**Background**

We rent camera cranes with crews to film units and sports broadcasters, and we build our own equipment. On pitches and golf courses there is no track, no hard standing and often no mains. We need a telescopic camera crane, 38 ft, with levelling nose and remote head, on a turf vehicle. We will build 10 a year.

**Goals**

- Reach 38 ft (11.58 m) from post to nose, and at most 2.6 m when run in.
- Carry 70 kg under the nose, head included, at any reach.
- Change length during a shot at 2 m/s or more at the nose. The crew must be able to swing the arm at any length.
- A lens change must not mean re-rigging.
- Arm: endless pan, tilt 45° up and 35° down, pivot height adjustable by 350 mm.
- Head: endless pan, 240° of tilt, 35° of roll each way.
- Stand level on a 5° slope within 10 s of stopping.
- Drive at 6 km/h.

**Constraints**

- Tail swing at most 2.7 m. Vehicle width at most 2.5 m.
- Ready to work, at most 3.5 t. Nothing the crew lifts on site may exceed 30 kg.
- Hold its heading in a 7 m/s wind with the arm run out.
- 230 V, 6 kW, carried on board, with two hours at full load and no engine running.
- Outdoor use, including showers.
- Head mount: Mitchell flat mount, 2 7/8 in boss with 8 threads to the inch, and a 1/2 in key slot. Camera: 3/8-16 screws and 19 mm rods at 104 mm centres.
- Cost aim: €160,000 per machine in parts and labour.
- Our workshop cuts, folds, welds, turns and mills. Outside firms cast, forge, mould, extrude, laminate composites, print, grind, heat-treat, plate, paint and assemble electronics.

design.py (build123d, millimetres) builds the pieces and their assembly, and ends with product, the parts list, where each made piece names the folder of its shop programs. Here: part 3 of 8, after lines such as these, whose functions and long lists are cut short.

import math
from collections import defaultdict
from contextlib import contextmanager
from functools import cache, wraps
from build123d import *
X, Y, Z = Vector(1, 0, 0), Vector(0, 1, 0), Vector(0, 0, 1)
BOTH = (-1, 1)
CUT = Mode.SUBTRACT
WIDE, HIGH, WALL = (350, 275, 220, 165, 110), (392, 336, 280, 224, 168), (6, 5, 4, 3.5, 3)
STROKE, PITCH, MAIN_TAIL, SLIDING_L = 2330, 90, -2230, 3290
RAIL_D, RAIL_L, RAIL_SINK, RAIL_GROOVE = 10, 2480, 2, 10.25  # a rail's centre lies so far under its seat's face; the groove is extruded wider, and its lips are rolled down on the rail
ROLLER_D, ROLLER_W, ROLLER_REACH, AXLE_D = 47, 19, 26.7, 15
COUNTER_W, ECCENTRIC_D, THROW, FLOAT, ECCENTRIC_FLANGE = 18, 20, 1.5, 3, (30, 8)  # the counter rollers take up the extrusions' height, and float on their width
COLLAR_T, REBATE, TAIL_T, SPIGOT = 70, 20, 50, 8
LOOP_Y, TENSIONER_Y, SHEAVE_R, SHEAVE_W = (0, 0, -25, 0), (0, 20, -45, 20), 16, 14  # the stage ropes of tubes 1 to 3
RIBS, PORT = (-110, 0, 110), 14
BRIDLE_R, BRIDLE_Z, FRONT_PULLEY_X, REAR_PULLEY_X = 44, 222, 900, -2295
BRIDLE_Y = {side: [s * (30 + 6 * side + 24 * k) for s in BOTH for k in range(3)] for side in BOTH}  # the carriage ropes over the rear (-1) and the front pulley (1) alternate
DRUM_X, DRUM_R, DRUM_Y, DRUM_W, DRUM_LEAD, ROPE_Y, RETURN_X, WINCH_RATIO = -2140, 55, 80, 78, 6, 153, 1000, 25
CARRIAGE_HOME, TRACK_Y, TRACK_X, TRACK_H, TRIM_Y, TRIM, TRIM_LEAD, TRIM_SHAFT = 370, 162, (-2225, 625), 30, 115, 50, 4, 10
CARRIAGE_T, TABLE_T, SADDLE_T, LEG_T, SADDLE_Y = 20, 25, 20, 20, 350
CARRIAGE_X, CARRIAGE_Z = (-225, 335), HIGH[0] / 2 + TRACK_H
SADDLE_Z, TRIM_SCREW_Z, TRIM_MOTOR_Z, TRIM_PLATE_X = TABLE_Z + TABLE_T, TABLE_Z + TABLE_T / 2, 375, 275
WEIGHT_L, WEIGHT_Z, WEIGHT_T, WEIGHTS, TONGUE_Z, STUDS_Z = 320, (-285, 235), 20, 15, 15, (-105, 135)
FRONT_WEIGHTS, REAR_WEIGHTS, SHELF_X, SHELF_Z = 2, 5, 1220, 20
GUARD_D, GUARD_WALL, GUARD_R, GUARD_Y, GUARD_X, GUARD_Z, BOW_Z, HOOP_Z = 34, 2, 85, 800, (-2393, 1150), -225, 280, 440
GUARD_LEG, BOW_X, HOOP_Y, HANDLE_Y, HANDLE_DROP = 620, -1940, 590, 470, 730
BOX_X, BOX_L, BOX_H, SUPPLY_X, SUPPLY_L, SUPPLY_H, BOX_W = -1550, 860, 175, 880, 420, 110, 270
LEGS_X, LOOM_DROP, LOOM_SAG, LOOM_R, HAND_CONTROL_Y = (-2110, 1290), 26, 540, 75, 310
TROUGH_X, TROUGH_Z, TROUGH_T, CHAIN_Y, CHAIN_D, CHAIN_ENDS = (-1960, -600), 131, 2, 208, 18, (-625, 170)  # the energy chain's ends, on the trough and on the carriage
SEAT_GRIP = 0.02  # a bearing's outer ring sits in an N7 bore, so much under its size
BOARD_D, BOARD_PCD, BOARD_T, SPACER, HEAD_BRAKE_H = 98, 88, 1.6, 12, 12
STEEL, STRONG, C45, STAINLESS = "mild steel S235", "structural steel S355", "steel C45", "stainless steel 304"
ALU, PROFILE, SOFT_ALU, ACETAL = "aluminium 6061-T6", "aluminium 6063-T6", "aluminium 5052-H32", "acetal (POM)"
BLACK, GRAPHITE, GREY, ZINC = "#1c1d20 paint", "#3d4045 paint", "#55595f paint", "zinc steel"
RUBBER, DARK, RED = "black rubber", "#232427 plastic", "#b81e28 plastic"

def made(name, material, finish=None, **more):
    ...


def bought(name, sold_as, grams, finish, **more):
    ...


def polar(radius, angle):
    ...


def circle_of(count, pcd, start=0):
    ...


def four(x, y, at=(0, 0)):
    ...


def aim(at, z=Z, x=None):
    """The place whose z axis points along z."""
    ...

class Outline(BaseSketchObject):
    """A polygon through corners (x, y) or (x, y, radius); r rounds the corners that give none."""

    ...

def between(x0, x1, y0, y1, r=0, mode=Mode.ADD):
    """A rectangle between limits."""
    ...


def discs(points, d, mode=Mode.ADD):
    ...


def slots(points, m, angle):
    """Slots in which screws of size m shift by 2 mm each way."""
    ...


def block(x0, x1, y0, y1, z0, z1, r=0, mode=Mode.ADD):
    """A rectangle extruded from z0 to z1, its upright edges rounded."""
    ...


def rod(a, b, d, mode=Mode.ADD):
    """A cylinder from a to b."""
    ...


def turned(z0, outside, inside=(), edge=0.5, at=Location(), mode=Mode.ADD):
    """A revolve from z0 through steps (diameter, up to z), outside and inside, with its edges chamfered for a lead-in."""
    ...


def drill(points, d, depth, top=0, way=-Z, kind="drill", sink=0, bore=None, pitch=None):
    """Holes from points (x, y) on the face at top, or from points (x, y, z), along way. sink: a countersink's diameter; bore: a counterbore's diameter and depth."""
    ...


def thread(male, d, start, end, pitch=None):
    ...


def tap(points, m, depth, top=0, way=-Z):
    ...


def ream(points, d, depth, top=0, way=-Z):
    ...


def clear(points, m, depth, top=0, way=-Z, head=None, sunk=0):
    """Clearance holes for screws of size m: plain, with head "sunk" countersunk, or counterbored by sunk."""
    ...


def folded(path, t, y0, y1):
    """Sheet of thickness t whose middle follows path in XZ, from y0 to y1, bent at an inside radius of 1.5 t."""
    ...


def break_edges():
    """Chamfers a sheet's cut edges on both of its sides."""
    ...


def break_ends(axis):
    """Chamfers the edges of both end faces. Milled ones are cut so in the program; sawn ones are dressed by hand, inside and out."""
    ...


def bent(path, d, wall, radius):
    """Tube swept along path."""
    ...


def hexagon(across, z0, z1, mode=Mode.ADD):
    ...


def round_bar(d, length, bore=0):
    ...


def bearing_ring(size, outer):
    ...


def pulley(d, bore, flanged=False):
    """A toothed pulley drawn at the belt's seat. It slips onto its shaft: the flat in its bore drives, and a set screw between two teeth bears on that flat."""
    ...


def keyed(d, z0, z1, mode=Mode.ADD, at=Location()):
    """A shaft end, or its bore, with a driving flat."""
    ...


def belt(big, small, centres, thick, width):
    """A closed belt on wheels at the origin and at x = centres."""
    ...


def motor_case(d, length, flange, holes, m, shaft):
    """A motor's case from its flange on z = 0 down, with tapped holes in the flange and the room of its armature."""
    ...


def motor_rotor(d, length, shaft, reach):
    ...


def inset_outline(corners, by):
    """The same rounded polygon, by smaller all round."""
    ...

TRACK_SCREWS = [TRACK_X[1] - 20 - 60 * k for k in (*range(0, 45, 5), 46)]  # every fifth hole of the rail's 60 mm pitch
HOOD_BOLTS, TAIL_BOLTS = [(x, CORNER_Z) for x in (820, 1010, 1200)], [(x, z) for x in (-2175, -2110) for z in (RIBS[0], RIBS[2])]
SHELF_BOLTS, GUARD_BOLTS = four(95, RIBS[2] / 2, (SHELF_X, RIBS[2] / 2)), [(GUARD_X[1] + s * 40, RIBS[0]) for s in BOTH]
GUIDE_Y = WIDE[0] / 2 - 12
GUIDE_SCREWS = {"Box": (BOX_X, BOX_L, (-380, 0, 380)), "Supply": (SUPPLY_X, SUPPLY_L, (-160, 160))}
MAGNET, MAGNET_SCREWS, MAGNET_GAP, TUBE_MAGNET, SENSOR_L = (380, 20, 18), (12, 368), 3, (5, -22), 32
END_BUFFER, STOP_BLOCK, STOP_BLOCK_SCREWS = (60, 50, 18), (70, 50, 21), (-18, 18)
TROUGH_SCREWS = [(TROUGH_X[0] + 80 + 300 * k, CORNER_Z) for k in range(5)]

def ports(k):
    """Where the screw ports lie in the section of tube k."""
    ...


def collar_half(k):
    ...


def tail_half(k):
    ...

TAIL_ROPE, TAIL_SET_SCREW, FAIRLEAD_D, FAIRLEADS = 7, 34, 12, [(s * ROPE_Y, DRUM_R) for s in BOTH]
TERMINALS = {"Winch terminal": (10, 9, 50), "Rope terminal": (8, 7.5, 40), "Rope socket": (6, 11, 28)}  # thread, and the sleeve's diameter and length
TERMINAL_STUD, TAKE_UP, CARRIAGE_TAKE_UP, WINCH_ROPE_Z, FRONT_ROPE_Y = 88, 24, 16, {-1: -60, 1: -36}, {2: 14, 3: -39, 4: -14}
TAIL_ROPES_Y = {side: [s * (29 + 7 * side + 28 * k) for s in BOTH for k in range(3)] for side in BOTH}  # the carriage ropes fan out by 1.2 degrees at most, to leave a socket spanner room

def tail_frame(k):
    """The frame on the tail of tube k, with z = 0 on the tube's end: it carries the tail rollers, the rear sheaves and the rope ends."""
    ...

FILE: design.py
@made("Fairlead", "phosphor bronze")
def make_fairlead():
    """It keeps the pulling-out rope off the first tube while the rope walks along its drum."""
    with BuildPart() as p:
        turned(0, [(FAIRLEAD_D + 0.05, TAIL_T / 2), (FAIRLEAD_D + 4, TAIL_T / 2 + 3)], [(9, TAIL_T / 2 + 3)], edge=0.5)
    return p.part


def rope_ends(k, side):
    """The terminals in tail frame k whose ropes pull it rearward (-1) or forward (1), and their places."""
    if k == 1:
        return {"Rope terminal": [(y, BRIDLE_Z - BRIDLE_R) for y in TAIL_ROPES_Y[side]], "Winch terminal": [(s * ROPE_Y, WINCH_ROPE_Z[side]) for s in BOTH]}
    return {"Rope socket": [(FRONT_ROPE_Y[k] if side > 0 else LOOP_Y[k - 1], up * (HIGH[k] / 2 + TAIL_ROPE)) for up in BOTH]}


@made("Tail frame 1", ALU, BLACK)
def make_tail_frame_1():
    return tail_frame(1)


@made("Tail frame 2", ALU, BLACK)
def make_tail_frame_2():
    return tail_frame(2)


@made("Tail frame 3", ALU, BLACK)
def make_tail_frame_3():
    return tail_frame(3)


@made("Tail frame 4", ALU, BLACK)
def make_tail_frame_4():
    return tail_frame(4)


def axle_bar(half):
    with BuildPart() as p:
        turned(-half, [(AXLE_D - 0.05, half)], edge=1)
    return p.part


@made("Mouth axle 1", "alloy steel 42CrMo4", "blackened steel")
def make_mouth_axle_1():
    return axle_bar(collar_half(0))


@made("Mouth axle 2", "alloy steel 42CrMo4", "blackened steel")
def make_mouth_axle_2():
    return axle_bar(collar_half(1))


@made("Mouth axle 3", "alloy steel 42CrMo4", "blackened steel")
def make_mouth_axle_3():
    return axle_bar(collar_half(2))


@made("Mouth axle 4", "alloy steel 42CrMo4", "blackened steel")
def make_mouth_axle_4():
    return axle_bar(collar_half(3))


@made("Tail axle 1", "alloy steel 42CrMo4", "blackened steel")
def make_tail_axle_1():
    return axle_bar(tail_half(1))


@made("Tail axle 2", "alloy steel 42CrMo4", "blackened steel")
def make_tail_axle_2():
    return axle_bar(tail_half(2))


@made("Tail axle 3", "alloy steel 42CrMo4", "blackened steel")
def make_tail_axle_3():
    return axle_bar(tail_half(3))


@made("Tail axle 4", "alloy steel 42CrMo4", "blackened steel")
def make_tail_axle_4():
    return axle_bar(tail_half(4))


def rail_roller(bore, width):
    with BuildPart() as p:
        turned(-width / 2, [(ROLLER_D, width / 2)], [(bore, width / 2)])
        with BuildSketch(Plane.XZ):
            discs([(ROLLER_REACH, 0)], RAIL_D + 0.1)
        revolve(axis=Axis.Z, mode=CUT)
    return p.part


@bought("Track roller", "yoke track roller NUTR1547, 15 x 47 x 19, grooved for a 10 mm rail, 27 kN static", 240, "steel")
def make_track_roller():
    """Run right out with 70 kg, each roller in the main collar bears 13 kN."""
    return rail_roller(AXLE_D, ROLLER_W)


@bought("Counter roller", "yoke track roller NA2204-2RS, 20 x 47 x 18, grooved for a 10 mm rail, 15 kN static", 160, "steel")
def make_counter_roller():
    return rail_roller(ECCENTRIC_D, COUNTER_W)


JOURNAL = COUNTER_W + FLOAT
ECCENTRIC_SCREW_Z = (JOURNAL + ECCENTRIC_FLANGE[1]) / 2


@made("Eccentric bush", "alloy steel 42CrMo4", "blackened steel")
def make_eccentric_bush():
    """A pin in its flange turns it until the roller bears on its rail, and a set screw locks it on the axle. It is drawn in the middle of its throw."""
    d, t = ECCENTRIC_FLANGE
    with BuildPart() as p:
        turned(-JOURNAL / 2, [(ECCENTRIC_D - 0.04, JOURNAL / 2), (d, JOURNAL / 2 + t)], edge=0.3)
        ream([(-THROW, 0)], AXLE_D, JOURNAL + t, JOURNAL / 2 + t)
        tap([(d / 2, 0, ECCENTRIC_SCREW_Z)], 5, (d - AXLE_D) / 2 + THROW + 1, way=-X)
        for s in BOTH:
            drill([(*polar(d / 2, s * 50), ECCENTRIC_SCREW_Z)], 4, 5, way=-Vector(polar(1, s * 50)))
    return p.part


def grooved(radius, width, bore, rope):
    """A sheave with one groove, centred on z = 0."""
    with BuildSketch(Plane.XZ) as half:
        groove = [(radius + rope / 2, rope), (radius - rope / 2 - 0.2, rope / 2), (radius - rope / 2 - 0.2, -rope / 2), (radius + rope / 2, -rope)]
        Outline((bore / 2, -width / 2), (bore / 2, width / 2), (radius + rope / 2, width / 2), *groove, (radius + rope / 2, -width / 2))
    revolve(half.sketch, Axis.Z)


@bought("Rope sheave", "needle-bearing sheave 36 x 14 for 4 mm fibre rope", 70, "steel")
def make_rope_sheave():
    with BuildPart() as p:
        grooved(SHEAVE_R, SHEAVE_W, AXLE_D, 4)
    return p.part


RETURN_W = 2 * (WIDE[0] / 2 - PORT - ROPE_Y)


@bought("Return pulley", "ball-bearing wire rope pulley 115 for 5 mm rope, hub tapped M10", 700, ZINC)
def make_return_pulley():
    with BuildPart() as p:
        grooved(DRUM_R, RETURN_W - 2, 0, 5)
        rod((0, 0, 0), (0, 0, RETURN_W / 2), 24)
        tap([(0, 0)], 10, RETURN_W - 1, RETURN_W / 2)
    return p.part


def rope_terminal(name):
    """Its stud reaches down from z = 0, and the rope leaves its sleeve upward."""
    m, d, length = TERMINALS[name]
    with BuildPart() as p:
        turned(-TERMINAL_STUD, [(m, 0), *[(m + 3, 2)] * (d < m + 3), (d, length)], edge=0.6)
        for s in BOTH:  # flats, by which a spanner keeps the rope from twisting
            block(s * (d / 2 - 1), s * d, -d, d, 3, 10, mode=CUT)
        thread(True, m, (0, 0, 0), (0, 0, -TERMINAL_STUD))
    return p.part


@bought("Winch terminal", "swage stud M10 x 88 with collar, for 5 mm wire rope", 62, "stainless steel")
def make_winch_terminal():
    return rope_terminal("Winch terminal")


@bought("Rope terminal", "swage stud M8 x 88 with collar, for 4 mm wire rope", 38, "stainless steel")
def make_rope_terminal():
    return rope_terminal("Rope terminal")


@bought("Rope socket", "resin cone socket for 4 mm fibre rope, on a stud M6 x 88 of class 12.9", 30, ZINC)
def make_rope_socket():
    return rope_terminal("Rope socket")


@made("Stop block", ALU, "aluminium")
def make_stop_block():
    length, width, t = STOP_BLOCK
    with BuildPart() as p:
        block(-length / 2, length / 2, -width / 2, width / 2, -t, 0)
        tap([(x, 0) for x in STOP_BLOCK_SCREWS], 10, t)
    return p.part


@bought("End buffer", "polyurethane buffer 60 x 50 x 18, 90 Shore A, 135 J", 65, "#c98a2b plastic", material="rubber")
def make_end_buffer():
    with BuildPart() as p:
        Box(*END_BUFFER)
    return p.part


BUFFER_L = PITCH - COLLAR_T

@bought("Buffer", "rubber buffer 14 x 20 with M6 stud", 9, RUBBER)
def make_buffer():
    with BuildPart() as p:
        turned(-8, [(6, 0), (14, BUFFER_L)], edge=0)
        thread(True, 6, (0, 0, 0), (0, 0, -8))
    return p.part


TROLLEY_T, TROLLEY_W, TROLLEY_DROP, SHOE = 14, 20, 84, (140, 11)
TEE_NECK, TEE_W, TEE_Y = 4.6, 14, (-6.6, -2.6)


@made("Cable trolley", ACETAL, "black plastic")
def make_cable_trolley():
    """It hangs on the rib under a tube, whose underside is y = 0. The shoe is longer than the loom hangs below it, so it doesn't cock."""
    front, top = TROLLEY_T / 2, -0.4
    back = front - SHOE[0]
    with BuildPart() as p:
        with BuildSketch():
            Outline((front, top), (back, top), (back, -SHOE[1], 3), (-front, -SHOE[1], 5.2), (-front, -TROLLEY_DROP, 1), (front, -TROLLEY_DROP, 1))
        extrude(amount=TROLLEY_W / 2, both=True)
        tap([(0, -TROLLEY_DROP, 0)], 6, 16, way=Y)
        block(back, front, TEE_Y[0], top, -TEE_NECK / 2, TEE_NECK / 2, mode=CUT)
        block(back, front, *TEE_Y, -TEE_W / 2, TEE_W / 2, mode=CUT)
    return p.part


LOOM_D = 24


@bought("Loom hook", "swivel cable carabiner with M6 stud for a 24 mm loom", 45, ZINC)
def make_loom_hook():
    """The eye's axis is y: the loom hangs as a coil, whose turns lie side by side when the arm closes."""
    with BuildPart() as p:
        turned(-3, [(48, 3)], [(38, 3)], edge=0, at=aim((0, 0, -LOOM_DROP - 4), Y))
        turned(-10, [(10, 0), (6, 10)], edge=0)
        thread(True, 6, (0, 0, 0), (0, 0, 10))
    return p.part


# ---------------------------------------------------------------- telescope drive
END_T, WINCH_HALF, WINCH_L, WINCH_BOLTS, MOTOR_BOLTS, REAR_STUD = 15, DRUM_Y - 2, 170, four(56, 62), 52, 0
END_LEADS = [(-35, -172), (35, -172)]
WEIGHT_PEG = (0, -90)


@made("End plate", ALU, BLACK)
def make_end_plate():
    with BuildPart() as p:
        with BuildSketch():
            between(-WIDE[0] / 2 + 0.5, WIDE[0] / 2 - 0.5, -HIGH[0] / 2, HIGH[1] / 2, 5)
            discs(END_LEADS, 26, CUT)
        extrude(amount=END_T)
        break_edges()
        clear(ports(0), 8, END_T, END_T)
        clear(WINCH_BOLTS, 10, END_T, 0, Z, head="sunk")
        tap([(0, REAR_STUD), WEIGHT_PEG], 16, END_T, END_T)
    return p.part


WINCH = "right-angle gearbox 25:1, 400 N m, with double output shaft"


@bought("Winch gearbox", WINCH, 13000, GREY)
def make_winch_gearbox():
    back = MAIN_TAIL - DRUM_X
    with BuildPart() as p:
        block(back, back + WINCH_L, -WINCH_HALF, WINCH_HALF, -85, 85, 10)
        turned(-WINCH_HALF, [(35.06, -20), (90.4, 20), (35.06, WINCH_HALF)], edge=0, at=aim((0, 0, 0), Y), mode=CUT)
        rod((40, 0, 0), (back + WINCH_L, 0, 0), 36.06, CUT)
        tap([(back, y, z) for y, z in WINCH_BOLTS], 10, 24, way=X)
        tap([(back + WINCH_L, y, z) for y, z in four(MOTOR_BOLTS, MOTOR_BOLTS)], 8, 22, way=-X)
        tap([(s * 42, 0) for s in BOTH], 4, 12, 85)
    return p.part


DRUM_BORE, DRUM_HUB = 30, DRUM_W - 14


@bought("Winch shaft", WINCH, 3500, "steel")
def make_winch_shaft():
    end = DRUM_Y + DRUM_HUB - 1
    with BuildPart() as p:
        turned(-end, [(DRUM_BORE, -DRUM_Y), (35, -19.9), (90, 19.9), (35, DRUM_Y), (DRUM_BORE, end)], edge=0)
        for s in BOTH:
            block(10, 18, -4, 4, s * (DRUM_Y + 4), s * (end - 4))  # parallel key 8 x 7
        for s in BOTH:
            tap([(0, 0)], 10, 26, s * end, -s * Z)
    return p.part


@bought("Winch pinion", WINCH, 190, "steel")
def make_winch_pinion():
    with BuildPart() as p:
        rod((0, 0, 2), (0, 0, MAIN_TAIL + WINCH_L - DRUM_X - 45.5), 36)
        keyed(19, 0, 31, CUT)
    return p.part


WINCH_MOTOR, WINCH_MOTOR_L = "brushed DC servo motor 90 V 2.5 kW, 3000 rpm, with incremental encoder and holding brake", 300


@bought("Winch motor", WINCH_MOTOR, 11000, BLACK)
def make_winch_motor():
    with BuildPart() as p:
        block(-65, 65, -65, 65, -12, 0, 12)
        turned(-WINCH_MOTOR_L, [(60, -258), (120, -12)], edge=2)
        turned(-252, [(19.06, -234), (73, -16), (19.06, 0)], edge=0, mode=CUT)
        clear(four(MOTOR_BOLTS, MOTOR_BOLTS), 8, 12)
    return p.part


@bought("Winch armature", WINCH_MOTOR, 5500, "copper")
def make_winch_armature():
    return motor_rotor(120, WINCH_MOTOR_L, 19, 30)


DRUM_D, DRUM_GROOVE, DRUM_ROOT, DRUM_KEY = 2 * DRUM_R - 1, (3, 60), 2 * DRUM_R - 5, (8, 18.3)  # the groove's floor and opening, for 5 mm rope; keyway to DIN 6885
RUN_OUT = (7, DRUM_ROOT - 0.6)  # width and root of the ring groove in which the helix ends
ANCHOR_R, ANCHOR_MOUTH, ROPE_ANCHORS = 41, 42, ((1, 6), (-1, DRUM_W - 6))
ANCHOR_SPOT_FACE = (8, 16)  # its floor is a flat on which the cross hole's drill starts


def winch_drum(left):
    """Both ropes lie in one helix: one winds on as the other winds off, and each keeps two dead turns."""
    r, (first, last) = DRUM_D / 2, (z for _, z in ROPE_ANCHORS)
    (floor, angle), root, hand = DRUM_GROOVE, DRUM_ROOT / 2, -1 if left else 1
    with BuildPart() as turn:
        with BuildLine() as helix:
            Helix(DRUM_LEAD, DRUM_LEAD, root, lefthand=left)
        with BuildSketch(Plane.XZ):  # three flats cradle the rope in place of a round bottom
            deep = r + 0.3 - root
            Outline(*[(root + z, s * (floor / 2 + z * math.tan(math.radians(angle / 2)))) for s in BOTH for z in (0, deep)[::s]])
        sweep(path=helix.line, is_frenet=True)
    with BuildPart() as p:
        outside = [step for z in (first, last) for step in ((DRUM_D, z - RUN_OUT[0] / 2), (RUN_OUT[1], z + RUN_OUT[0] / 2))]
        turned(0, [*outside, (DRUM_D, DRUM_W)], [(DRUM_BORE + 0.02, DRUM_HUB), (60, DRUM_W)], edge=0.3, at=ACROSS)
        for s, z in ROPE_ANCHORS:  # a rope's end is drawn taut through each cross hole, and held by a set screw
            drill([(s * ANCHOR_R, hand * ANCHOR_MOUTH, z)], 6, 2 * ANCHOR_MOUTH, way=-hand * Y, bore=ANCHOR_SPOT_FACE)
            tap([(s * r, 0, z)], 6, r - ANCHOR_R + 6, way=-s * X)
        block(0, DRUM_KEY[1], -DRUM_KEY[0] / 2, DRUM_KEY[0] / 2, 0, DRUM_HUB, mode=CUT)
        for z in range(first, last, DRUM_LEAD):
            add(Pos(0, 0, z) * turn.part, mode=CUT)
    return p.part


@made("Drum", C45, "blackened steel")
def make_drum():
    return winch_drum(False)


@made("Left drum", C45, "blackened steel")
def make_left_drum():
    return winch_drum(True)


@made("End washer", STEEL, ZINC)
def make_end_washer():
    with BuildPart() as p:
        rod((0, 0, 0), (0, 0, 4), 44)
        clear([(0, 0)], 10, 4, 4)
    return p.part


@bought("Sensor box", "junction box 70 x 50 x 30 for the limit sensors", 120, DARK)
def make_sensor_box():
    with BuildPart() as p:
        block(-35, 35, -25, 25, 0, 30, 5)
        block(-50, 50, -10, 10, 0, 3, 4)
        clear([(s * 42, 0) for s in BOTH], 4, 3, 3)
    return p.part


@bought("Limit sensor", "magnetic proximity sensor M12 x 1, 24 V, PNP, break contact", 25, "stainless steel")
def make_limit_sensor():
    """It senses at z = 0, and its lead leaves at the other end. It is screwed in to its gap, with thread locker."""
    with BuildPart() as p:
        turned(-SENSOR_L, [(12, 0)])
        thread(True, 12, (0, 0, 0), (0, 0, -SENSOR_L), 1)
    return p.part


@bought("Magnet", "switching bar magnet 380 x 20 x 18 in a plastic case, poled through its height", 420, DARK)
def make_magnet():
    with BuildPart() as p:
        block(0, MAGNET[0], -MAGNET[1] / 2, MAGNET[1] / 2, -MAGNET[2], 0, 3)
        clear([(x, 0) for x in MAGNET_SCREWS], 4, MAGNET[2], -MAGNET[2], Z, sunk=7)
    return p.part


# ---------------------------------------------------------------- carriage ropes
PULLEY_HALF, PULLEY_BEARING, PULLEY_PLATE_T, PULLEY_COLLAR = max(BRIDLE_Y[1]) + 8, (35, 72, 28), 8, (48, 24)
PULLEY_ROLLERS = "sealed spherical roller bearing BS2-2207-2RS, 85 kN static"  # at full tilt and load each bears 9.4 kN, and follows the shaft's slope of 17 arc minutes


def six_grooves(side):
    waist, seat, bore = min(map(abs, BRIDLE_Y[side])) - 8, PULLEY_HALF - PULLEY_BEARING[2], PULLEY_BEARING[1] - SEAT_GRIP
    with BuildPart() as p:
        turned(-PULLEY_HALF, [(2 * BRIDLE_R + 6, -waist), (48, waist), (2 * BRIDLE_R + 6, PULLEY_HALF)], [(bore, -seat), (64, 2 - seat), (38, seat - 2), (64, seat), (bore, PULLEY_HALF)])
        with BuildSketch(Plane.XZ):
            with Locations(*[(BRIDLE_R + 3, y) for y in BRIDLE_Y[side]]):
                Rectangle(10.4, 5)
                Outline((-0.5, -2.5), (0.5, -3.5), (0.5, 3.5), (-0.5, 2.5))  # the mouth is chamfered, and spares the rope
        revolve(axis=Axis.Z, mode=CUT)
    return p.part


@made("Rope pulley", ALU, "aluminium")
def make_rope_pulley():
    return six_grooves(1)


@made("Rear rope pulley", ALU, "aluminium")
def make_rear_rope_pulley():
    return six_grooves(-1)


@bought("Pulley bearing inner ring", PULLEY_ROLLERS, 150, "steel")
def make_pulley_bearing_inner_ring():
    return bearing_ring(PULLEY_BEARING, False)


@bought("Pulley bearing outer ring", PULLEY_ROLLERS, 370, "steel")
def make_pulley_bearing_outer_ring():
    return bearing_ring(PULLEY_BEARING, True)


@made("Pulley spacer", ALU, "aluminium")
def make_pulley_spacer():
    """A collar that is pushed up to the bearing and locked on the shaft, whatever the tube's width."""
    d, length = PULLEY_COLLAR
    with BuildPart() as p:
        turned(0, [(43, 3), (d, length)], [(PULLEY_BEARING[0] + 0.1, length)])
        tap([(d / 2, 0, length / 2)], 6, 8, way=-X)
    return p.part


@made("Pulley shaft", "alloy steel 42CrMo4", "blackened steel")
def make_pulley_shaft():
    half = WIDE[0] / 2 + PULLEY_PLATE_T - 1
    with BuildPart() as p:
        turned(-half, [(PULLEY_BEARING[0] - 0.05, half)], edge=1)
        for s in BOTH:
            tap([(0, 0)], 10, 26, s * half, -s * Z)
    return p.part


HOOD_EDGE = [(780, 300), (780, 392), (1245, 352), (1245, 245)]
HOOD_COVER_T = 1.5


def hood_screws():
    """On the top edge of the wedge plates, with that edge's normal."""
    a, b = Vector(HOOD_EDGE[1]), Vector(HOOD_EDGE[2])
    normal = Z.cross((b - a).normalized())
    return [a + (b - a) * f for f in (0.1, 0.5, 0.9)], normal


@made("Wedge plate", ALU, GREY)
def make_wedge_plate():
    with BuildPart() as p:
        with BuildSketch():
            Outline((780, 135), HOOD_EDGE[1], HOOD_EDGE[2], (1245, 135), r=6)
        extrude(amount=PULLEY_PLATE_T)
        break_edges()
        clear(HOOD_BOLTS, 10, PULLEY_PLATE_T, PULLEY_PLATE_T)
        ream([(FRONT_PULLEY_X, BRIDLE_Z)], PULLEY_BEARING[0], PULLEY_PLATE_T, PULLEY_PLATE_T)
        points, normal = hood_screws()
        tap([v + Z * (PULLEY_PLATE_T / 2) for v in points], 3, 9, way=-normal)
    return p.part


HOOD_LINE = [(x, z) for x, z, _ in inset_outline([(*c, 0) for c in HOOD_EDGE], -HOOD_COVER_T / 2)]
HOOD_PATH = [(HOOD_LINE[0][0], 300), *HOOD_LINE[1:3], (HOOD_LINE[3][0], HIGH[0] / 2 + 4)]


@made("Pulley hood", SOFT_ALU, BLACK)
def make_pulley_hood():
    half = WIDE[0] / 2 + PULLEY_PLATE_T
    with BuildPart() as p:
        folded(HOOD_PATH, HOOD_COVER_T, -half, half)
        points, normal = hood_screws()
        break_edges()
        clear([(v.X, s * (half - PULLEY_PLATE_T / 2), v.Y) for v in points for s in BOTH], 3, HOOD_COVER_T, way=Vector(normal.X, 0, normal.Y))
    return p.part


# ---------------------------------------------------------------- carriage, trim and weights
TRACK, TRIM_TRACK = "profile rail guide HGR20 with two blocks, 2850 long", "profile rail guide HGR20 with two blocks, 318 long"
BLOCK_L, BLOCK_BOLTS, BLOCK_X, TRIM_BLOCK_X, TRIM_RAIL_HALF = 78, four(18, 16), 170, 70, 159
TRIM_RAIL_SCREWS = [60 * k for k in range(-2, 3)]
ROPE_BAR_BOLTS, ROPE_BAR_Z = four(12, 101), {-1: 21.5, 1: 9.5}  # the rear and the front ropes' rows leave a socket spanner room
SADDLE_BOLTS = [(x, y) for x in (-130, 0, 130) for y in (-120, -60, 60, 120)]
TRIM_BEARING_X, TRIM_FOOT = 160 + 30 + TRIM, (65, 23)
TRIM_BEARING_BOLTS, TRIM_PIN = four(34, 20, (TRIM_BEARING_X - 17, 0)), (TRIM_BEARING_X - 25, 0)
CHAIN_END_L, CHAIN_SCREWS = 40, (-10, 10)


def profile_rail(x0, x1, screws):
    with BuildPart() as p:
        with BuildSketch(Plane.YZ.offset(x0)):
            Outline(*[(s * y, z) for s in BOTH for y, z in ((10, 0), (10, 7), (8, 9), (8, 12), (10, 14), (10, 17.5))[::s]])
        extrude(amount=x1 - x0)
        clear([(x, 0) for x in screws], 5, 17.5, 17.5, sunk=8.5)
    return p.part


def guide_block():
    with BuildPart() as p:
        with BuildSketch(Plane.YZ):
            between(-22, 22, 4.6, TRACK_H)
            Outline(*[(s * y, z) for s in BOTH for y, z in ((10.04, 0), (10.04, 7), (8.04, 9), (8.04, 12), (10.04, 14), (10.04, 17.54))[::s]], mode=CUT)
        extrude(amount=BLOCK_L / 2, both=True)
        tap(BLOCK_BOLTS, 5, 9, TRACK_H)
    return p.part


@bought("Track rail", TRACK, 6300, "steel")
def make_track_rail():
    return profile_rail(*TRACK_X, TRACK_SCREWS)


@bought("Track block", TRACK, 300, "steel")
def make_track_block():
    return guide_block()


@bought("Trim rail", TRIM_TRACK, 700, "steel")
def make_trim_rail():
    return profile_rail(-TRIM_RAIL_HALF, TRIM_RAIL_HALF, TRIM_RAIL_SCREWS)


@bought("Trim block", TRIM_TRACK, 300, "steel")
def make_trim_block():
    return guide_block()


def block_bolts(x, y):
    return [(a + c, b + d) for a, b in four(x, y) for c, d in BLOCK_BOLTS]


ROPE_BAR_X = -TRIM_RAIL_HALF - TAIL_T / 2


@made("Carriage plate", ALU, BLACK)
def make_carriage_plate():
    t = CARRIAGE_T
    with BuildPart() as p:
        with BuildSketch():
            Outline((CARRIAGE_X[0], -186), (225, -186), (CARRIAGE_X[1], -60), (CARRIAGE_X[1], 60), (225, 186), (CHAIN_ENDS[1] + 28, CHAIN_Y + 20), (CHAIN_ENDS[1] - 28, CHAIN_Y + 20), (CHAIN_ENDS[1] - 55, 186), (CARRIAGE_X[0], 186), r=12)
            RectangleRounded(260, 150, 30, mode=CUT)
        extrude(amount=t)
        break_edges()
        clear(block_bolts(BLOCK_X, TRACK_Y), 5, t, t)
        tap([(x, s * TRIM_Y) for x in TRIM_RAIL_SCREWS for s in BOTH], 5, t, t)
        clear([(ROPE_BAR_X + x, y) for x, y in ROPE_BAR_BOLTS], 10, t, t)
        tap([(CARRIAGE_X[0] + x, 0) for x in MAGNET_SCREWS], 4, 12, 0, Z)
        clear(TRIM_BEARING_BOLTS, 10, t, t)
        ream([TRIM_PIN], 12, t, t)
        clear([(CHAIN_ENDS[1], CHAIN_Y + y) for y in CHAIN_SCREWS], 4, t, t)
    return p.part


@made("Rope bar", ALU, BLACK)
def make_rope_bar():
    with BuildPart() as p:
        block(-TAIL_T / 2, TAIL_T / 2, -TRIM_Y, TRIM_Y, 0, 28)
        tap(ROPE_BAR_BOLTS, 10, 28, 28)
        clear([(-TAIL_T / 2, y, ROPE_BAR_Z[side]) for side in BOTH for y in BRIDLE_Y[side]], TERMINALS["Rope terminal"][0], TAIL_T, way=X)
    return p.part


TROUGH_PATH = [(CHAIN_Y + s * (CHAIN_Y - (WIDE[0] + TROUGH_T) / 2), z) for s, top in zip(BOTH, (HIGH[0] / 2 - 2, TROUGH_Z + 28)) for z in (top, TROUGH_Z - TROUGH_T / 2)[::-s]]


@made("Chain trough", SOFT_ALU, GRAPHITE)
def make_chain_trough():
    """Its x is the arm's left, its y runs rearward."""
    with BuildPart() as p:
        folded(TROUGH_PATH, TROUGH_T, -TROUGH_X[1], -TROUGH_X[0])
        break_edges()
        clear([(WIDE[0] / 2, -x, z) for x, z in TROUGH_SCREWS], 5, TROUGH_T, way=X)
        clear([(CHAIN_Y + y, -CHAIN_ENDS[0]) for y in CHAIN_SCREWS], 4, TROUGH_T, TROUGH_Z)
    return p.part


@bought("Chain end", "end bracket with strain relief for an energy chain 18 high", 15, DARK)
def make_chain_end():
    with BuildPart() as p:
        block(-CHAIN_END_L / 2, CHAIN_END_L / 2, -16, 16, 0, CHAIN_D, 2)
        rod((-CHAIN_END_L / 2, 0, CHAIN_D / 2), (CHAIN_END_L / 2, 0, CHAIN_D / 2), 9, CUT)
        tap([(0, y) for y in CHAIN_SCREWS], 4, 14, way=Z)
    return p.part


TRIM_NUT_BOLTS, TRIM_BLOCK_T = (-22, 22), TRIM_PLATE_X - TRIM_BEARING_X


@made("Trim table", ALU, BLACK)
def make_trim_table():
    with BuildPart() as p:
        block(-160, 160, -140, 140, 0, TABLE_T)
        break_ends(Axis.Z)
        clear(block_bolts(TRIM_BLOCK_X, TRIM_Y), 5, TABLE_T, TABLE_T, sunk=6)
        tap(SADDLE_BOLTS, 12, TABLE_T, TABLE_T)
        drill([(160, 0, TABLE_T / 2)], 18, 115, way=-X)
        tap([(160, y, TABLE_T / 2) for y in TRIM_NUT_BOLTS], 6, 20, way=-X)
    return p.part


@made("Saddle top", STRONG, ZINC)
def make_saddle_top():
    with BuildPart() as p:
        block(-WEIGHT_L / 2, WEIGHT_L / 2, -SADDLE_Y, SADDLE_Y, 0, SADDLE_T, 3)
        break_edges()
        clear(SADDLE_BOLTS, 12, SADDLE_T, SADDLE_T)
    return p.part


TONGUE, TONGUE_L, STUD_L = (100, 20), 370, 410


@made("Saddle leg", STRONG, ZINC)
def make_saddle_leg():
    with BuildPart() as p:
        with BuildSketch():
            half = [(WEIGHT_L / 2, SADDLE_Z, 0), (WEIGHT_L / 2, TONGUE_Z - 35, 20), (80, STUDS_Z[0] - 55, 20)]
            Outline(*half, *[(-x, z, r) for x, z, r in half[::-1]])
            with Locations((0, TONGUE_Z)):
                Rectangle(TONGUE[0] + 0.3, TONGUE[1] + 0.3, mode=CUT)
        extrude(amount=LEG_T)
        break_edges()
        tap([(0, z) for z in STUDS_Z], 16, LEG_T, LEG_T)
    return p.part


@made("Tongue", STRONG, ZINC)
def make_tongue():
    with BuildPart() as p:
        with BuildSketch():
            Outline((-TONGUE[0] / 2, 3 - LEG_T), (TONGUE[0] / 2, 3 - LEG_T), (TONGUE[0] / 2, TONGUE_L, 15), (-TONGUE[0] / 2, TONGUE_L, 15))
        extrude(amount=TONGUE[1])
        break_edges()
    return p.part


@made("Counterweight", STEEL, "#a9b1ab paint")
def make_counterweight():
    with BuildPart() as p:
        with BuildSketch():
            between(-WEIGHT_L / 2, WEIGHT_L / 2, *WEIGHT_Z, 10)
            with Locations((0, TONGUE_Z - 0.9)):
                Rectangle(TONGUE[0] + 2, TONGUE[1] + 2, mode=CUT)
            discs([(0, z) for z in STUDS_Z], 22, CUT)
        extrude(amount=WEIGHT_T)
        break_edges()
    return p.part


FIXED_STUDS = [(0, s * 45) for s in BOTH]


@made("Fixed weight", STEEL, "#6d7178 paint")
def make_fixed_weight():
    with BuildPart() as p:
        block(-125, 125, -105, 105, 0, WEIGHT_T, 10)
        clear(FIXED_STUDS, 16, WEIGHT_T, WEIGHT_T)
    return p.part


@made("Tail weight", STEEL, "#6d7178 paint")
def make_tail_weight():
    with BuildPart() as p:
        with BuildSketch():
            between(-172, 172, -155, 205, 10)
            between(-60, 60, -175, -105, 10, CUT)  # for the motor's leads
            discs([(y, z + 45) for y, z in ports(0)], 22, CUT)  # for the end plate's screws
        extrude(amount=WEIGHT_T)
        break_edges()
        clear(FIXED_STUDS, 16, WEIGHT_T, WEIGHT_T)
    return p.part


@made("Weight shelf", STEEL, GRAPHITE)
def make_weight_shelf():
    with BuildPart() as p:
        block(-130, 130, SHELF_Z - 108, SHELF_Z + 112, 0, 15, 10)
        clear([(x - SHELF_X, z) for x, z in SHELF_BOLTS], 10, 15, 15, head="sunk")
        tap([(x, SHELF_Z + z) for x, z in FIXED_STUDS], 16, 15, 15)
    return p.part


@bought("Star knob", "star knob DIN 6336, 63, tapped through M16", 90, RED)
def make_star_knob():
    with BuildPart() as p:
        with BuildSketch(Plane.XY.offset(14)):
            Circle(31.5)
            discs(circle_of(6, 72), 22, CUT)
        extrude(amount=18)
        rod((0, 0, 0), (0, 0, 14), 32)
        tap([(0, 0)], 16, 32, 32)
    return p.part


TRIM_SCREW_SET, TRIM_BEARING = "lead screw Tr16x4 with bronze flange nut, its end turned for a 12 mm bearing and an M12 x 1 nut", (12, 42, 25)
TRIM_THRUST = "axial angular contact ball bearing ZKLN1242-2RS, 17 kN each way"  # the saddle hangs on it with 8 kN at full tilt and full load


@bought("Trim screw", TRIM_SCREW_SET, 300, "steel")
def make_trim_screw():
    with BuildPart() as p:
        turned(100, [(16, TRIM_PLATE_X - TRIM_BEARING[2]), (12, TRIM_PLATE_X + 10)], edge=0)
        thread(True, 12, (0, 0, TRIM_PLATE_X + 10), (0, 0, TRIM_PLATE_X - 1), 1)
        keyed(TRIM_SHAFT, TRIM_PLATE_X + 10, TRIM_PLATE_X + 36)
    return p.part


@bought("Trim nut", TRIM_SCREW_SET, 130, "phosphor bronze")
def make_trim_nut():
    with BuildPart() as p:
        block(-30, 30, -17, 17, 0, 10, 6)
        rod((0, 0, 10), (0, 0, 30), 32)
        rod((0, 0, 0), (0, 0, 30), 16.06, CUT)
        clear([(y, 0) for y in TRIM_NUT_BOLTS], 6, 10, 10)
    return p.part


TRIM_POST_HALF, TRIM_POST_SCREWS = 38, four(29, 12, (0, TRIM_SCREW_Z + 8))


@made("Trim bearing block", ALU, BLACK)
def make_trim_bearing_block():
    foot, t = CARRIAGE_Z + CARRIAGE_T, TRIM_BLOCK_T
    with BuildPart() as p:
        with BuildSketch():
            half = [(31, foot - TRIM_SCREW_Z, 0), (31, -17, 9), (TRIM_POST_HALF, -9, 4), (TRIM_POST_HALF, 28, 4)]  # the carriage ropes pass beside its foot
            Outline(*half, *[(-y, z, r) for y, z, r in half[::-1]])
        extrude(amount=t)
        block(-31, 31, foot - TRIM_SCREW_Z, foot + TRIM_FOOT[1] - TRIM_SCREW_Z, -TRIM_FOOT[0], 0)  # the foot reaches back under the nut
        rod((0, 0, t - TRIM_BEARING[2]), (0, 0, t), TRIM_BEARING[1] - SEAT_GRIP, CUT)
        rod((0, 0, 0), (0, 0, t), 29, CUT)
        tap([(y, foot - TRIM_SCREW_Z, x - TRIM_BEARING_X) for x, y in TRIM_BEARING_BOLTS], 10, TRIM_FOOT[1], way=Y)
        ream([(TRIM_PIN[1], foot - TRIM_SCREW_Z, TRIM_PIN[0] - TRIM_BEARING_X)], 12, TRIM_FOOT[1], way=Y)
        tap([(y, z - TRIM_SCREW_Z) for y, z in TRIM_POST_SCREWS], 6, 18, t)
    return p.part


@bought("Trim lock nut", "precision lock nut ZM12, M12 x 1, with locking pins", 14, "steel")
def make_trim_lock_nut():
    with BuildPart() as p:
        turned(0, [(20, 1), (22, 8)], [(12, 8)], edge=0.3)
        thread(False, 12, (0, 0, 0), (0, 0, 8), 1)
    return p.part


@bought("Trim bearing inner ring", TRIM_THRUST, 50, "steel")
def make_trim_bearing_inner_ring():
    return bearing_ring(TRIM_BEARING, False)


@bought("Trim bearing outer ring", TRIM_THRUST, 150, "steel")
def make_trim_bearing_outer_ring():
    return bearing_ring(TRIM_BEARING, True)


TRIM_COVER_Y, TRIM_COVER_Z, TRIM_BOARD_AT = 148, (SADDLE_Z + SADDLE_T + 14, 442), (92, 390)
TRIM_COVER_SCREWS, TRIM_MOTOR_D, TRIM_MOTOR_HOLES = (-110, 0, 110), 63, 26
TRIM_MOTOR_SCREWS = four(TRIM_MOTOR_HOLES, TRIM_MOTOR_HOLES, (0, TRIM_MOTOR_Z))


@made("Trim motor plate", ALU, BLACK)
def make_trim_motor_plate():
    with BuildPart() as p:
        with BuildSketch():
            half = [(26, TRIM_SCREW_Z - 26, 5), (TRIM_POST_HALF, TRIM_SCREW_Z - 15, 5), (TRIM_POST_HALF, 305, 10), (TRIM_COVER_Y, 325, 5), (TRIM_COVER_Y, TRIM_COVER_Z[1], 2.5)]
            Outline(*half, *[(-y, z, r) for y, z, r in half[::-1]])
            discs([(0, TRIM_SCREW_Z), (0, TRIM_MOTOR_Z)], 28, CUT)
            slots(TRIM_MOTOR_SCREWS, 6, 90)
        extrude(amount=8)
        clear(TRIM_POST_SCREWS, 6, 8, 8)
        tap([(TRIM_BOARD_AT[0] + x, TRIM_BOARD_AT[1] + y) for x, y in circle_of(3, BOARD_PCD, 90)] + TRIM_FLOOR_SCREWS, 3, 8, 8)
        tap([(y, TRIM_COVER_Z[1], 4) for y in TRIM_COVER_SCREWS], 3, 9, way=-Y)
        for s in BOTH:
            tap([(s * TRIM_COVER_Y, 360, 4)], 3, 9, way=-s * X)
    return p.part


TRIM_COVER_T, TRIM_COVER_ENDS, TRIM_FLOOR_T, TRIM_GROMMET = 1.5, (-45, 330), 2, (225, 93)
TRIM_FLOOR_Z = TRIM_COVER_Z[0] + TRIM_FLOOR_T
TRIM_COVER_PATH = [(s * (TRIM_COVER_Y + TRIM_COVER_T / 2), z) for s in BOTH for z in (TRIM_COVER_Z[0], TRIM_COVER_Z[1] + TRIM_COVER_T / 2)[::-s]]
TRIM_COVER_X, TRIM_END_SCREWS, TRIM_FLOOR_SCREWS = TRIM_PLATE_X + 4, [(y, TRIM_COVER_ENDS[1] - 7) for y in TRIM_COVER_SCREWS], [(s * 60, TRIM_FLOOR_Z - 12) for s in BOTH]
TRIM_FLOOR_X = (TRIM_COVER_X - TRIM_COVER_ENDS[1] + 19, TRIM_PLATE_X - TRIM_FLOOR_T / 2)
TRIM_FLOOR_PATH = [*[(TRIM_FLOOR_X[0] - x, TRIM_COVER_Z[1] - TRIM_FLOOR_T / 2) for x in (18, 0)], *[(x, TRIM_FLOOR_Z - TRIM_FLOOR_T / 2) for x in TRIM_FLOOR_X], (TRIM_FLOOR_X[1], TRIM_FLOOR_Z - 19)]


@made("Trim cover", SOFT_ALU, GRAPHITE)
def make_trim_cover():
    """Its y runs rearward from the motor plate's middle. With its two ends welded on, it is a bell over motor, belt and board."""
    with BuildPart() as p:
        folded(TRIM_COVER_PATH, TRIM_COVER_T, *TRIM_COVER_ENDS)
        break_edges()
        clear([(y, 0) for y in TRIM_COVER_SCREWS] + TRIM_END_SCREWS, 3, TRIM_COVER_T, TRIM_COVER_Z[1] + TRIM_COVER_T)
        for s in BOTH:
            clear([(s * (TRIM_COVER_Y + TRIM_COVER_T), 0, 360)], 3, TRIM_COVER_T, way=-s * X)
    return p.part


@made("Trim cover end", SOFT_ALU, GRAPHITE)
def make_trim_cover_end():
    y, z = TRIM_COVER_Y + TRIM_COVER_T, TRIM_COVER_Z[1] + TRIM_COVER_T
    with BuildPart() as p:
        with BuildSketch():
            Outline((-y, TRIM_COVER_Z[0], 0), (y, TRIM_COVER_Z[0], 0), (y, z), (-y, z), r=2.5 * TRIM_COVER_T)
        extrude(amount=TRIM_COVER_T)
        break_edges()
    return p.part


@made("Trim floor", SOFT_ALU, GRAPHITE)
def make_trim_floor():
    """It shuts motor and board off from below; the gap at its sides lets condensation out."""
    with BuildPart() as p:
        folded(TRIM_FLOOR_PATH, TRIM_FLOOR_T, 2.5 - TRIM_COVER_Y, TRIM_COVER_Y - 2.5)
        break_edges()
        drill([TRIM_GROMMET], GROMMET_D, TRIM_FLOOR_T, TRIM_FLOOR_Z)
        clear([(TRIM_PLATE_X, y, z) for y, z in TRIM_FLOOR_SCREWS], 3, TRIM_FLOOR_T, way=-X)
        tap([(TRIM_COVER_X - x, y) for y, x in TRIM_END_SCREWS], 3, TRIM_FLOOR_T, TRIM_COVER_Z[1])
    return p.part


TRIM_MOTOR = "DC gear motor 28 V 250 W, 12:1, 8.2 N m rated, with multi-turn absolute encoder"


@bought("Trim motor", TRIM_MOTOR, 2200, BLACK)
def make_trim_motor():
    return motor_case(TRIM_MOTOR_D, 200, 66, TRIM_MOTOR_HOLES, 6, TRIM_SHAFT)


@bought("Trim motor shaft", TRIM_MOTOR, 700, "steel")
def make_trim_motor_shaft():
    return motor_rotor(TRIM_MOTOR_D, 200, TRIM_SHAFT, 36)


@bought("Trim big pulley", "toothed pulley 5M, 36 teeth, 15 wide, with set screw", 130, "aluminium")
def make_trim_big_pulley():
    return pulley(56, TRIM_SHAFT)


@bought("Trim small pulley", "toothed pulley 5M, 18 teeth, 15 wide, with flanges and set screw", 30, "aluminium")
def make_trim_small_pulley():
    return pulley(27.5, TRIM_SHAFT, flanged=True)


@bought("Trim belt", "toothed belt 5M 310 x 15", 20, RUBBER, material="rubber")
def make_trim_belt():
    return belt(56, 27.5, TRIM_MOTOR_Z - TRIM_SCREW_Z, 2, 15)


# ---------------------------------------------------------------- guards and legs
def guard_bow(x, reach):
    return [(x + reach, -GUARD_Y, 0), (x, -GUARD_Y, 0), (x, GUARD_Y, 0), (x + reach, GUARD_Y, 0)]


GUARD_PATH = guard_bow(0, GUARD_LEG)
TOP_BOW_PATH = [(BOW_X, -GUARD_Y, GUARD_Z + 8), *[(x, y, BOW_Z) for x, y, _ in guard_bow(GUARD_X[0], BOW_X - GUARD_X[0])], (BOW_X, GUARD_Y, GUARD_Z + 8)]
HOOP_PATH = [(0, s * HOOP_Y, z) for s in BOTH for z in (8, HOOP_Z - BOW_Z)[::-s]]
HANDLE_PATH = [(0, s * HANDLE_Y, z) for s in BOTH for z in (-12, -HANDLE_DROP)[::-s]]
SIDE_BAR_L, GUARD_POST_X, HANDLE_EYE = GUARD_X[1] - GUARD_X[0] - 2 * GUARD_LEG - 2, GUARD_X[0] + GUARD_R + 45, 48
GUARD_EARTHS = {"tail": (-2270, -215), "front": (GUARD_X[1] - 24, GUARD_Z + 24)}


def cope(at, way, d=GUARD_D):
    """A fish-mouth, where this tube ends on another that runs along way."""
    drill([Vector(at) - way * (GUARD_D / 2 + 1)], d, GUARD_D + 2, way=way)


@made("Guard bow", STRONG, BLACK)
def make_guard_bow():
    with BuildPart() as p:
        bent(GUARD_PATH, GUARD_D, GUARD_WALL, GUARD_R)
    return p.part


@made("Top bow", STRONG, BLACK)
def make_top_bow():
    with BuildPart() as p:
        bent(TOP_BOW_PATH, GUARD_D, GUARD_WALL, GUARD_R)
        for s in BOTH:
            cope((BOW_X, s * GUARD_Y, GUARD_Z), X)
    return p.part


@made("Top hoop", STEEL, BLACK)
def make_top_hoop():
    with BuildPart() as p:
        bent(HOOP_PATH, GUARD_D, GUARD_WALL, GUARD_R)
        for s in BOTH:
            cope((0, s * HOOP_Y, 0), Y)
    return p.part


@made("Guard post", STEEL, BLACK)
def make_guard_post():
    with BuildPart() as p:
        turned(8, [(GUARD_D, BOW_Z - GUARD_Z - 8)], [(GUARD_D - 2 * GUARD_WALL, BOW_Z - GUARD_Z - 8)], edge=0)
        for z in (0, BOW_Z - GUARD_Z):
            cope((0, 0, z), X)
    return p.part


@made("Side bar", STRONG, BLACK)
def make_side_bar():
    return round_bar(GUARD_D, SIDE_BAR_L, GUARD_D - 2 * GUARD_WALL)


@made("Bar coupling", ALU, BLACK)
def make_bar_coupling():
    with BuildPart() as p:
        turned(-60, [(56, 60)], [(GUARD_D + 0.5, 60)], edge=1)
        tap([(0, -28, s * 32) for s in BOTH], 10, 13, way=Y)
    return p.part


@made("Pull handle", STEEL, BLACK)
def make_pull_handle():
    with BuildPart() as p:
        bent(HANDLE_PATH, GUARD_D, GUARD_WALL, GUARD_R)
        for s in BOTH:
            cope((0, s * HANDLE_Y, 0), Y, HANDLE_EYE)
    return p.part


@made("Handle eye", STEEL, BLACK)
def make_handle_eye():
    with BuildPart() as p:
        turned(-25, [(HANDLE_EYE, 25)], [(GUARD_D + 0.6, 25)])
    return p.part


@made("Stop ring", STEEL, BLACK)
def make_stop_ring():
    """Half a ring, which keeps the handle from sliding along its bar."""
    with BuildPart() as p:
        with BuildSketch():
            Circle(GUARD_D / 2 + 8)
            Circle(GUARD_D / 2 + 0.05, mode=CUT)
            between(-GUARD_D, 0, -GUARD_D, GUARD_D, mode=CUT)
        extrude(amount=8)
    return p.part


@made("Tail cheek", STEEL, BLACK)
def make_tail_cheek():
    x = GUARD_X[0]
    with BuildPart() as p:
        with BuildSketch():
            Outline((x, BOW_Z + 30), (-2252, BOW_Z + 30), (-2235, 150), (-2080, 140), (-2080, -140), (-2250, GUARD_Z - 30), (x, GUARD_Z - 30), (x, GUARD_Z + 45), (-2300, -130, 40), (-2300, 130, 40), (x, BOW_Z - 60), r=5)
            discs([(x, BOW_Z), (x, GUARD_Z)], GUARD_D + 0.1, CUT)
        extrude(amount=PULLEY_PLATE_T)
        break_edges()
        clear(TAIL_BOLTS, 10, PULLEY_PLATE_T, PULLEY_PLATE_T)
        tap([GUARD_EARTHS["tail"]], 6, PULLEY_PLATE_T, PULLEY_PLATE_T)
        ream([(REAR_PULLEY_X, BRIDLE_Z)], PULLEY_BEARING[0], PULLEY_PLATE_T, PULLEY_PLATE_T)
    return p.part


@made("Guard bracket", STEEL, BLACK)
def make_guard_bracket():
    with BuildPart() as p:
        with BuildSketch():
            Outline((-60, RIBS[0] + 18), (60, RIBS[0] + 18), (60, RIBS[0] - 20), (30, GUARD_Z, 0), (-30, GUARD_Z, 0), (-60, RIBS[0] - 20), r=8)
            discs([(0, GUARD_Z)], GUARD_D + 0.1, CUT)
        extrude(amount=PULLEY_PLATE_T)
        clear([(x - GUARD_X[1], z) for x, z in GUARD_BOLTS], 10, PULLEY_PLATE_T, PULLEY_PLATE_T)
        tap([Vector(GUARD_EARTHS["front"]) + Vector(-GUARD_X[1], 0, PULLEY_PLATE_T)], 6, PULLEY_PLATE_T)
    return p.part

@bought("Hand control", "hand control for telescope, lift and nose, 5 V, with stop button, quick clamp and 4 m coiled lead", 900, DARK)
def make_hand_control():
    """It sits on the pull handle's bar, which runs along x. When the tail rises out of reach, a turn of the thumb screw frees it to be carried."""
    with BuildPart() as p:
        block(-25, 25, -30, 30, -24, 30, 5)
        block(-80, 80, -38, 38, 24, 70, 14)
        block(-50, 10, -14, 14, 70, 80, 8)
        turned(70, [(30, 88)], edge=3, at=Pos(50, 0, 0))
        rod((-25, 0, 0), (25, 0, 0), GUARD_D, CUT)
        block(-25, 25, -GUARD_D / 2, GUARD_D / 2, -24, 0, mode=CUT)
        tap([(0, 30, 0)], 8, 30 - GUARD_D / 2, way=-Y)
    return p.part


@made("Resting leg", ALU, BLACK)
def make_resting_leg():
    with BuildPart() as p:
        turned(-190, [(40, 0)], edge=1.5)
        tap([(0, 0)], 12, 34)
    return p.part


# ---------------------------------------------------------------- boxes under the main tube, whose underside is z = 0
BOX_T, GUIDE_T, FLANGE_Y = 2, 8, GUIDE_Y - 8


def box_path(high):
    return [(s * y, z) for s in BOTH for y, z in ((FLANGE_Y, -BOX_T / 2), (BOX_W / 2 - 10, -BOX_T / 2), (BOX_W / 2 - 10, -high))[::-s]]


def box_guide(name):
    _, length, screws = GUIDE_SCREWS[name]
    with BuildPart() as p:
        with BuildSketch(Plane.YZ):
            Outline((-7.5, 0), (10, 0), (10, -GUIDE_T), (-24, -GUIDE_T), (-24, -BOX_T), (-7.5, -BOX_T))
        extrude(amount=length / 2, both=True)
        clear([(x, 0) for x in screws], 6, GUIDE_T)
    return p.part


@made("Box guide", PROFILE, BLACK)
def make_box_guide():
    return box_guide("Box")


@made("Supply guide", PROFILE, BLACK)
def make_supply_guide():
    return box_guide("Supply")


BOX_SIDE, BOX_FLOOR = BOX_W / 2 - 10, BOX_T / 2 - BOX_H
# across the box (to the left), along it (rearward), and the screws of what stands on its floor
BOX_UNITS = {"Transformer": ((0, -300), four(70, 70)), "Servo amplifier": ((-50, -80), four(45, 95)), "Contactor": ((70, -130), [(0, -30), (0, 30)]), "Rectifier": ((70, -20), [(0, -40), (0, 40)]),
             "Control supply": ((-50, 57), [(-35, 0), (35, 0)])}
INCLINOMETER_AT, GYRO_SCREWS = (55, 72), [(s * 32, 0) for s in BOTH]
BOX_BOARDS = {"Controller board": ((-55, 170), (100, 160)), "Safety board": ((55, 170), (80, 120))}
CONTROLLER_PLUGS = {"supply": (41, 0), "pan": (-22, -70), "tilt": (22, -70), "bus": (-41, -52), "amplifier": (41, -52), "hand": (-22, 70), "limits": (22, 70), "display": (41, 50), "inclinometer": (-41, -30)}
SAFETY_PLUGS = {"supply": (-15, -51), "stop": (-20, 52), "hand": (-31, 38), "start": (-6, 52), "coil": (20, -51), "controller": (-31, -36), "right fan": (8, 52), "left fan": (22, 52), "vehicle": (31, 32), "zones": (33, -31), "speed": (33, -14)}
PANEL = {"Stop button": (330, -90, 22.5), "Start button": (270, -90, 22.5), "Display": (55, -90, 22.5)}
FUSES, FAN_Y, FAN_Z, FAN_SCREWS = [(250 + 32 * k, -125) for k in range(5)], (-62, 62), -85, four(35.75, 35.75)
INLET, BREAKER, EARTH_STUDS = (320, -60), (260, -60), {"Box": (-60, 300), "Supply": (-95, -160)}


def board_holes(size):
    return four(size[0] / 2 - 5, size[1] / 2 - 5)


@made("Electronics box", SOFT_ALU, BLACK)
def make_electronics_box():
    """Its x is the arm's left, its y runs rearward."""
    with BuildPart() as p:
        folded(box_path(BOX_H), BOX_T, -BOX_L / 2, BOX_L / 2)
        break_edges()
        clear([(at[0] + x, at[1] + y) for at, screws in BOX_UNITS.values() for x, y in screws], 5, BOX_T, BOX_FLOOR)
        clear([(at[0] + x, at[1] + y) for at, size in BOX_BOARDS.values() for x, y in board_holes(size)], 3, BOX_T, BOX_FLOOR)
        clear([EARTH_STUDS["Box"]], 5, BOX_T, BOX_FLOOR)
        for y, z, d in PANEL.values():
            drill([(BOX_SIDE + 1, y, z)], d, BOX_T, way=-X)
        drill([(-BOX_SIDE - 1, y, z) for y, z in FUSES], 16.5, BOX_T, way=X)
        drill([(-BOX_SIDE - 1, *at) for at in (INLET, BREAKER)], 22.5, BOX_T, way=X)
        clear([(INCLINOMETER_AT[0] + x, INCLINOMETER_AT[1]) for x, _ in GYRO_SCREWS], 4, BOX_T, BOX_FLOOR)
    return p.part


def box_end(high):
    Outline((1 - BOX_SIDE, -1), (1 - BOX_SIDE, 1 - high, 4), (BOX_SIDE - 1, 1 - high, 4), (BOX_SIDE - 1, -1))


BOX_LEADS, FRONT_LEADS_Z, SUPPLY_LEADS_Z = [(x, -150) for x in (-90, -45, 0, 45, 90)], -24, -84
SUPPLY_LANES, GROMMET_D = (-45, 0, 45), 32
VENT_Z, COWL_SCREWS = {"Fan panel": FAN_Z, "Vent panel": -110, "Supply panel": -38}, (-111, 111)


@made("Fan panel", SOFT_ALU, BLACK)
def make_fan_panel():
    with BuildPart() as p:
        with BuildSketch():
            box_end(BOX_H)
            discs([(y + a, FAN_Z + b) for y in FAN_Y for a, b in circle_of(6, 50) + [(0, 0)]], 20, CUT)
            discs(BOX_LEADS, GROMMET_D, CUT)
        extrude(amount=BOX_T)
        clear([(y + a, FAN_Z + b) for y in FAN_Y for a, b in FAN_SCREWS] + [(y, FAN_Z) for y in COWL_SCREWS], 4, BOX_T, BOX_T)
    return p.part


def vent_panel(high, vents, leads):
    with BuildPart() as p:
        with BuildSketch():
            box_end(high)
            with Locations(*[(14 * k, vents) for k in range(-7, 8)]):
                SlotOverall(44, 6, rotation=90, mode=CUT)
            discs(leads, GROMMET_D, CUT)
        extrude(amount=BOX_T)
        clear([(y, vents) for y in COWL_SCREWS], 4, BOX_T, BOX_T)
    return p.part


@made("Vent panel", SOFT_ALU, BLACK)
def make_vent_panel():
    return vent_panel(BOX_H, VENT_Z["Vent panel"], [(x, FRONT_LEADS_Z) for x, _ in BOX_LEADS])


@made("Supply panel", SOFT_ALU, BLACK)
def make_supply_panel():
    return vent_panel(SUPPLY_H, VENT_Z["Supply panel"], [(x, SUPPLY_LEADS_Z) for x in SUPPLY_LANES])


def cowl(high):
    """A hood over a panel's vents, open downward; its filter mat is left off"""
    with BuildPart() as p:
        with BuildSketch(Plane.YZ):
            Outline((-high / 2, 0), (high / 2, 0), (high / 2, 28, 14), (-high / 2, 28))
        extrude(amount=COWL_SCREWS[1] + 7, both=True)
        with BuildSketch(Plane.YZ):
            Outline((-high / 2, 0), (high / 2 - 2, 0), (high / 2 - 2, 26, 12), (-high / 2, 26))
        extrude(amount=COWL_SCREWS[1] - 7, both=True, mode=CUT)
        tap([(x, 0) for x in COWL_SCREWS], 4, 12, way=Z)
    return p.part


@bought("Box cowl", "rain cowl IP54 with filter mat, 236 x 88", 130, DARK)
def make_box_cowl():
    return cowl(88)


@bought("Supply cowl", "rain cowl IP54 with filter mat, 236 x 52", 80, DARK)
def make_supply_cowl():
    return cowl(52)


@bought("Edge seal", "EPDM foam edge seal for 2 mm sheet, 246 long", 4, RUBBER, material="foam")
def make_edge_seal():
    """It sits on an end panel's top edge, and the main tube squeezes it."""
    with BuildPart() as p:
        block(2 - BOX_SIDE, BOX_SIDE - 2, -5, 0.4, -2, BOX_T + 2)
        block(-BOX_SIDE, BOX_SIDE, -5, -1, 0, BOX_T, mode=CUT)
    return p.part


SUPPLY_SCREWS = four(60, 110)


@made("Supply box", SOFT_ALU, BLACK)
def make_supply_box():
    with BuildPart() as p:
        folded(box_path(SUPPLY_H), BOX_T, -SUPPLY_L / 2, SUPPLY_L / 2)
        break_edges()
        clear([*SUPPLY_SCREWS, EARTH_STUDS["Supply"]], 5, BOX_T, BOX_T / 2 - SUPPLY_H)
    return p.part


@bought("Head supply", "switching supply 230 V to 30 V 20 A, 30 A peak, with current limit", 2600, "aluminium")
def make_head_supply():
    with BuildPart() as p:
        block(-75, 75, -130, 130, 0, 62, 3)
        tap(SUPPLY_SCREWS, 5, 12, way=Z)
    return p.part


@bought("Transformer", "toroidal transformer 110/230 V to 65 V and 21 V, 3 kVA", 26000, "#6b4a2a plastic")
def make_transformer():
    with BuildPart() as p:
        block(-90, 90, -90, 90, 0, 10, 10)
        turned(10, [(225, 130)], [(50, 130)], edge=15)
        tap(BOX_UNITS["Transformer"][1], 5, 10, way=Z)
    return p.part


def floor_unit(name, w, l, high):
    block(-w / 2, w / 2, -l / 2, l / 2, 0, high, 3)
    tap(BOX_UNITS[name][1], 5, 12, way=Z)


@bought("Servo amplifier", "brushed servo amplifier 90 V, 30 A rated, 60 A peak, with shunt, brake output and buffered encoder output", 2800, "#27508c paint")
def make_servo_amplifier():
    with BuildPart() as p:
        floor_unit("Servo amplifier", 110, 210, 85)
    return p.part


@bought("Contactor", "contactor 230 V 63 A, 24 V coil, with inrush limiter", 900, "#c8c8c4 plastic")
def make_contactor():
    with BuildPart() as p:
        floor_unit("Contactor", 55, 80, 100)
    return p.part


@bought("Rectifier", "rectifier and capacitor block, 90 V 60 A and 28 V 25 A, with a 32 V 150 W shunt regulator on the 28 V, and output terminals", 2200, DARK)
def make_rectifier():
    with BuildPart() as p:
        floor_unit("Rectifier", 70, 110, 110)
    return p.part


@bought("Control supply", "switching supply 230 V to 24 V 2.5 A", 220, "aluminium")
def make_control_supply():
    with BuildPart() as p:
        floor_unit("Control supply", 100, 50, 36)
    return p.part


def panel_part(stem, behind):
    """What every panel part has behind its face: a threaded stem for its nut, and the contacts."""
    turned(-behind, [(stem - 2, -12), (stem, 0)], edge=0)
    thread(True, stem, (0, 0, 0), (0, 0, -12), 1)


def panel_nut(stem):
    with BuildPart() as p:
        hexagon(stem + 5, 0, 4)
        Hole(stem / 2)
        thread(False, stem, (0, 0, 0), (0, 0, 4), 1)
    return p.part


@bought("Panel nut 22", "panel nut M22 x 1", 8, "brass")
def make_panel_nut_22():
    return panel_nut(22)


@bought("Panel nut 16", "panel nut M16 x 1", 6, "brass")
def make_panel_nut_16():
    return panel_nut(16)


@bought("Stop button", "emergency stop button 22 mm, two break contacts", 70, RED)
def make_stop_button():
    with BuildPart() as p:
        panel_part(22, 40)
        turned(0, [(50, 2), (24, 16), (40, 30)], edge=3)
    return p.part


@bought("Start button", "push button 22 mm, one make contact", 45, "#2c9a48 plastic")
def make_start_button():
    with BuildPart() as p:
        panel_part(22, 40)
        turned(0, [(29, 8), (21, 11)], edge=1)
    return p.part


@bought("Display", "panel display with voltmeter, 24 V, for a 22 mm hole", 220, "#8d93a8 plastic")
def make_display():
    with BuildPart() as p:
        panel_part(22, 24)
        block(-65, 65, -50, 50, 0, 14, 6)
        block(-55, 55, -38, 38, 13, 14, mode=CUT)
    return p.part
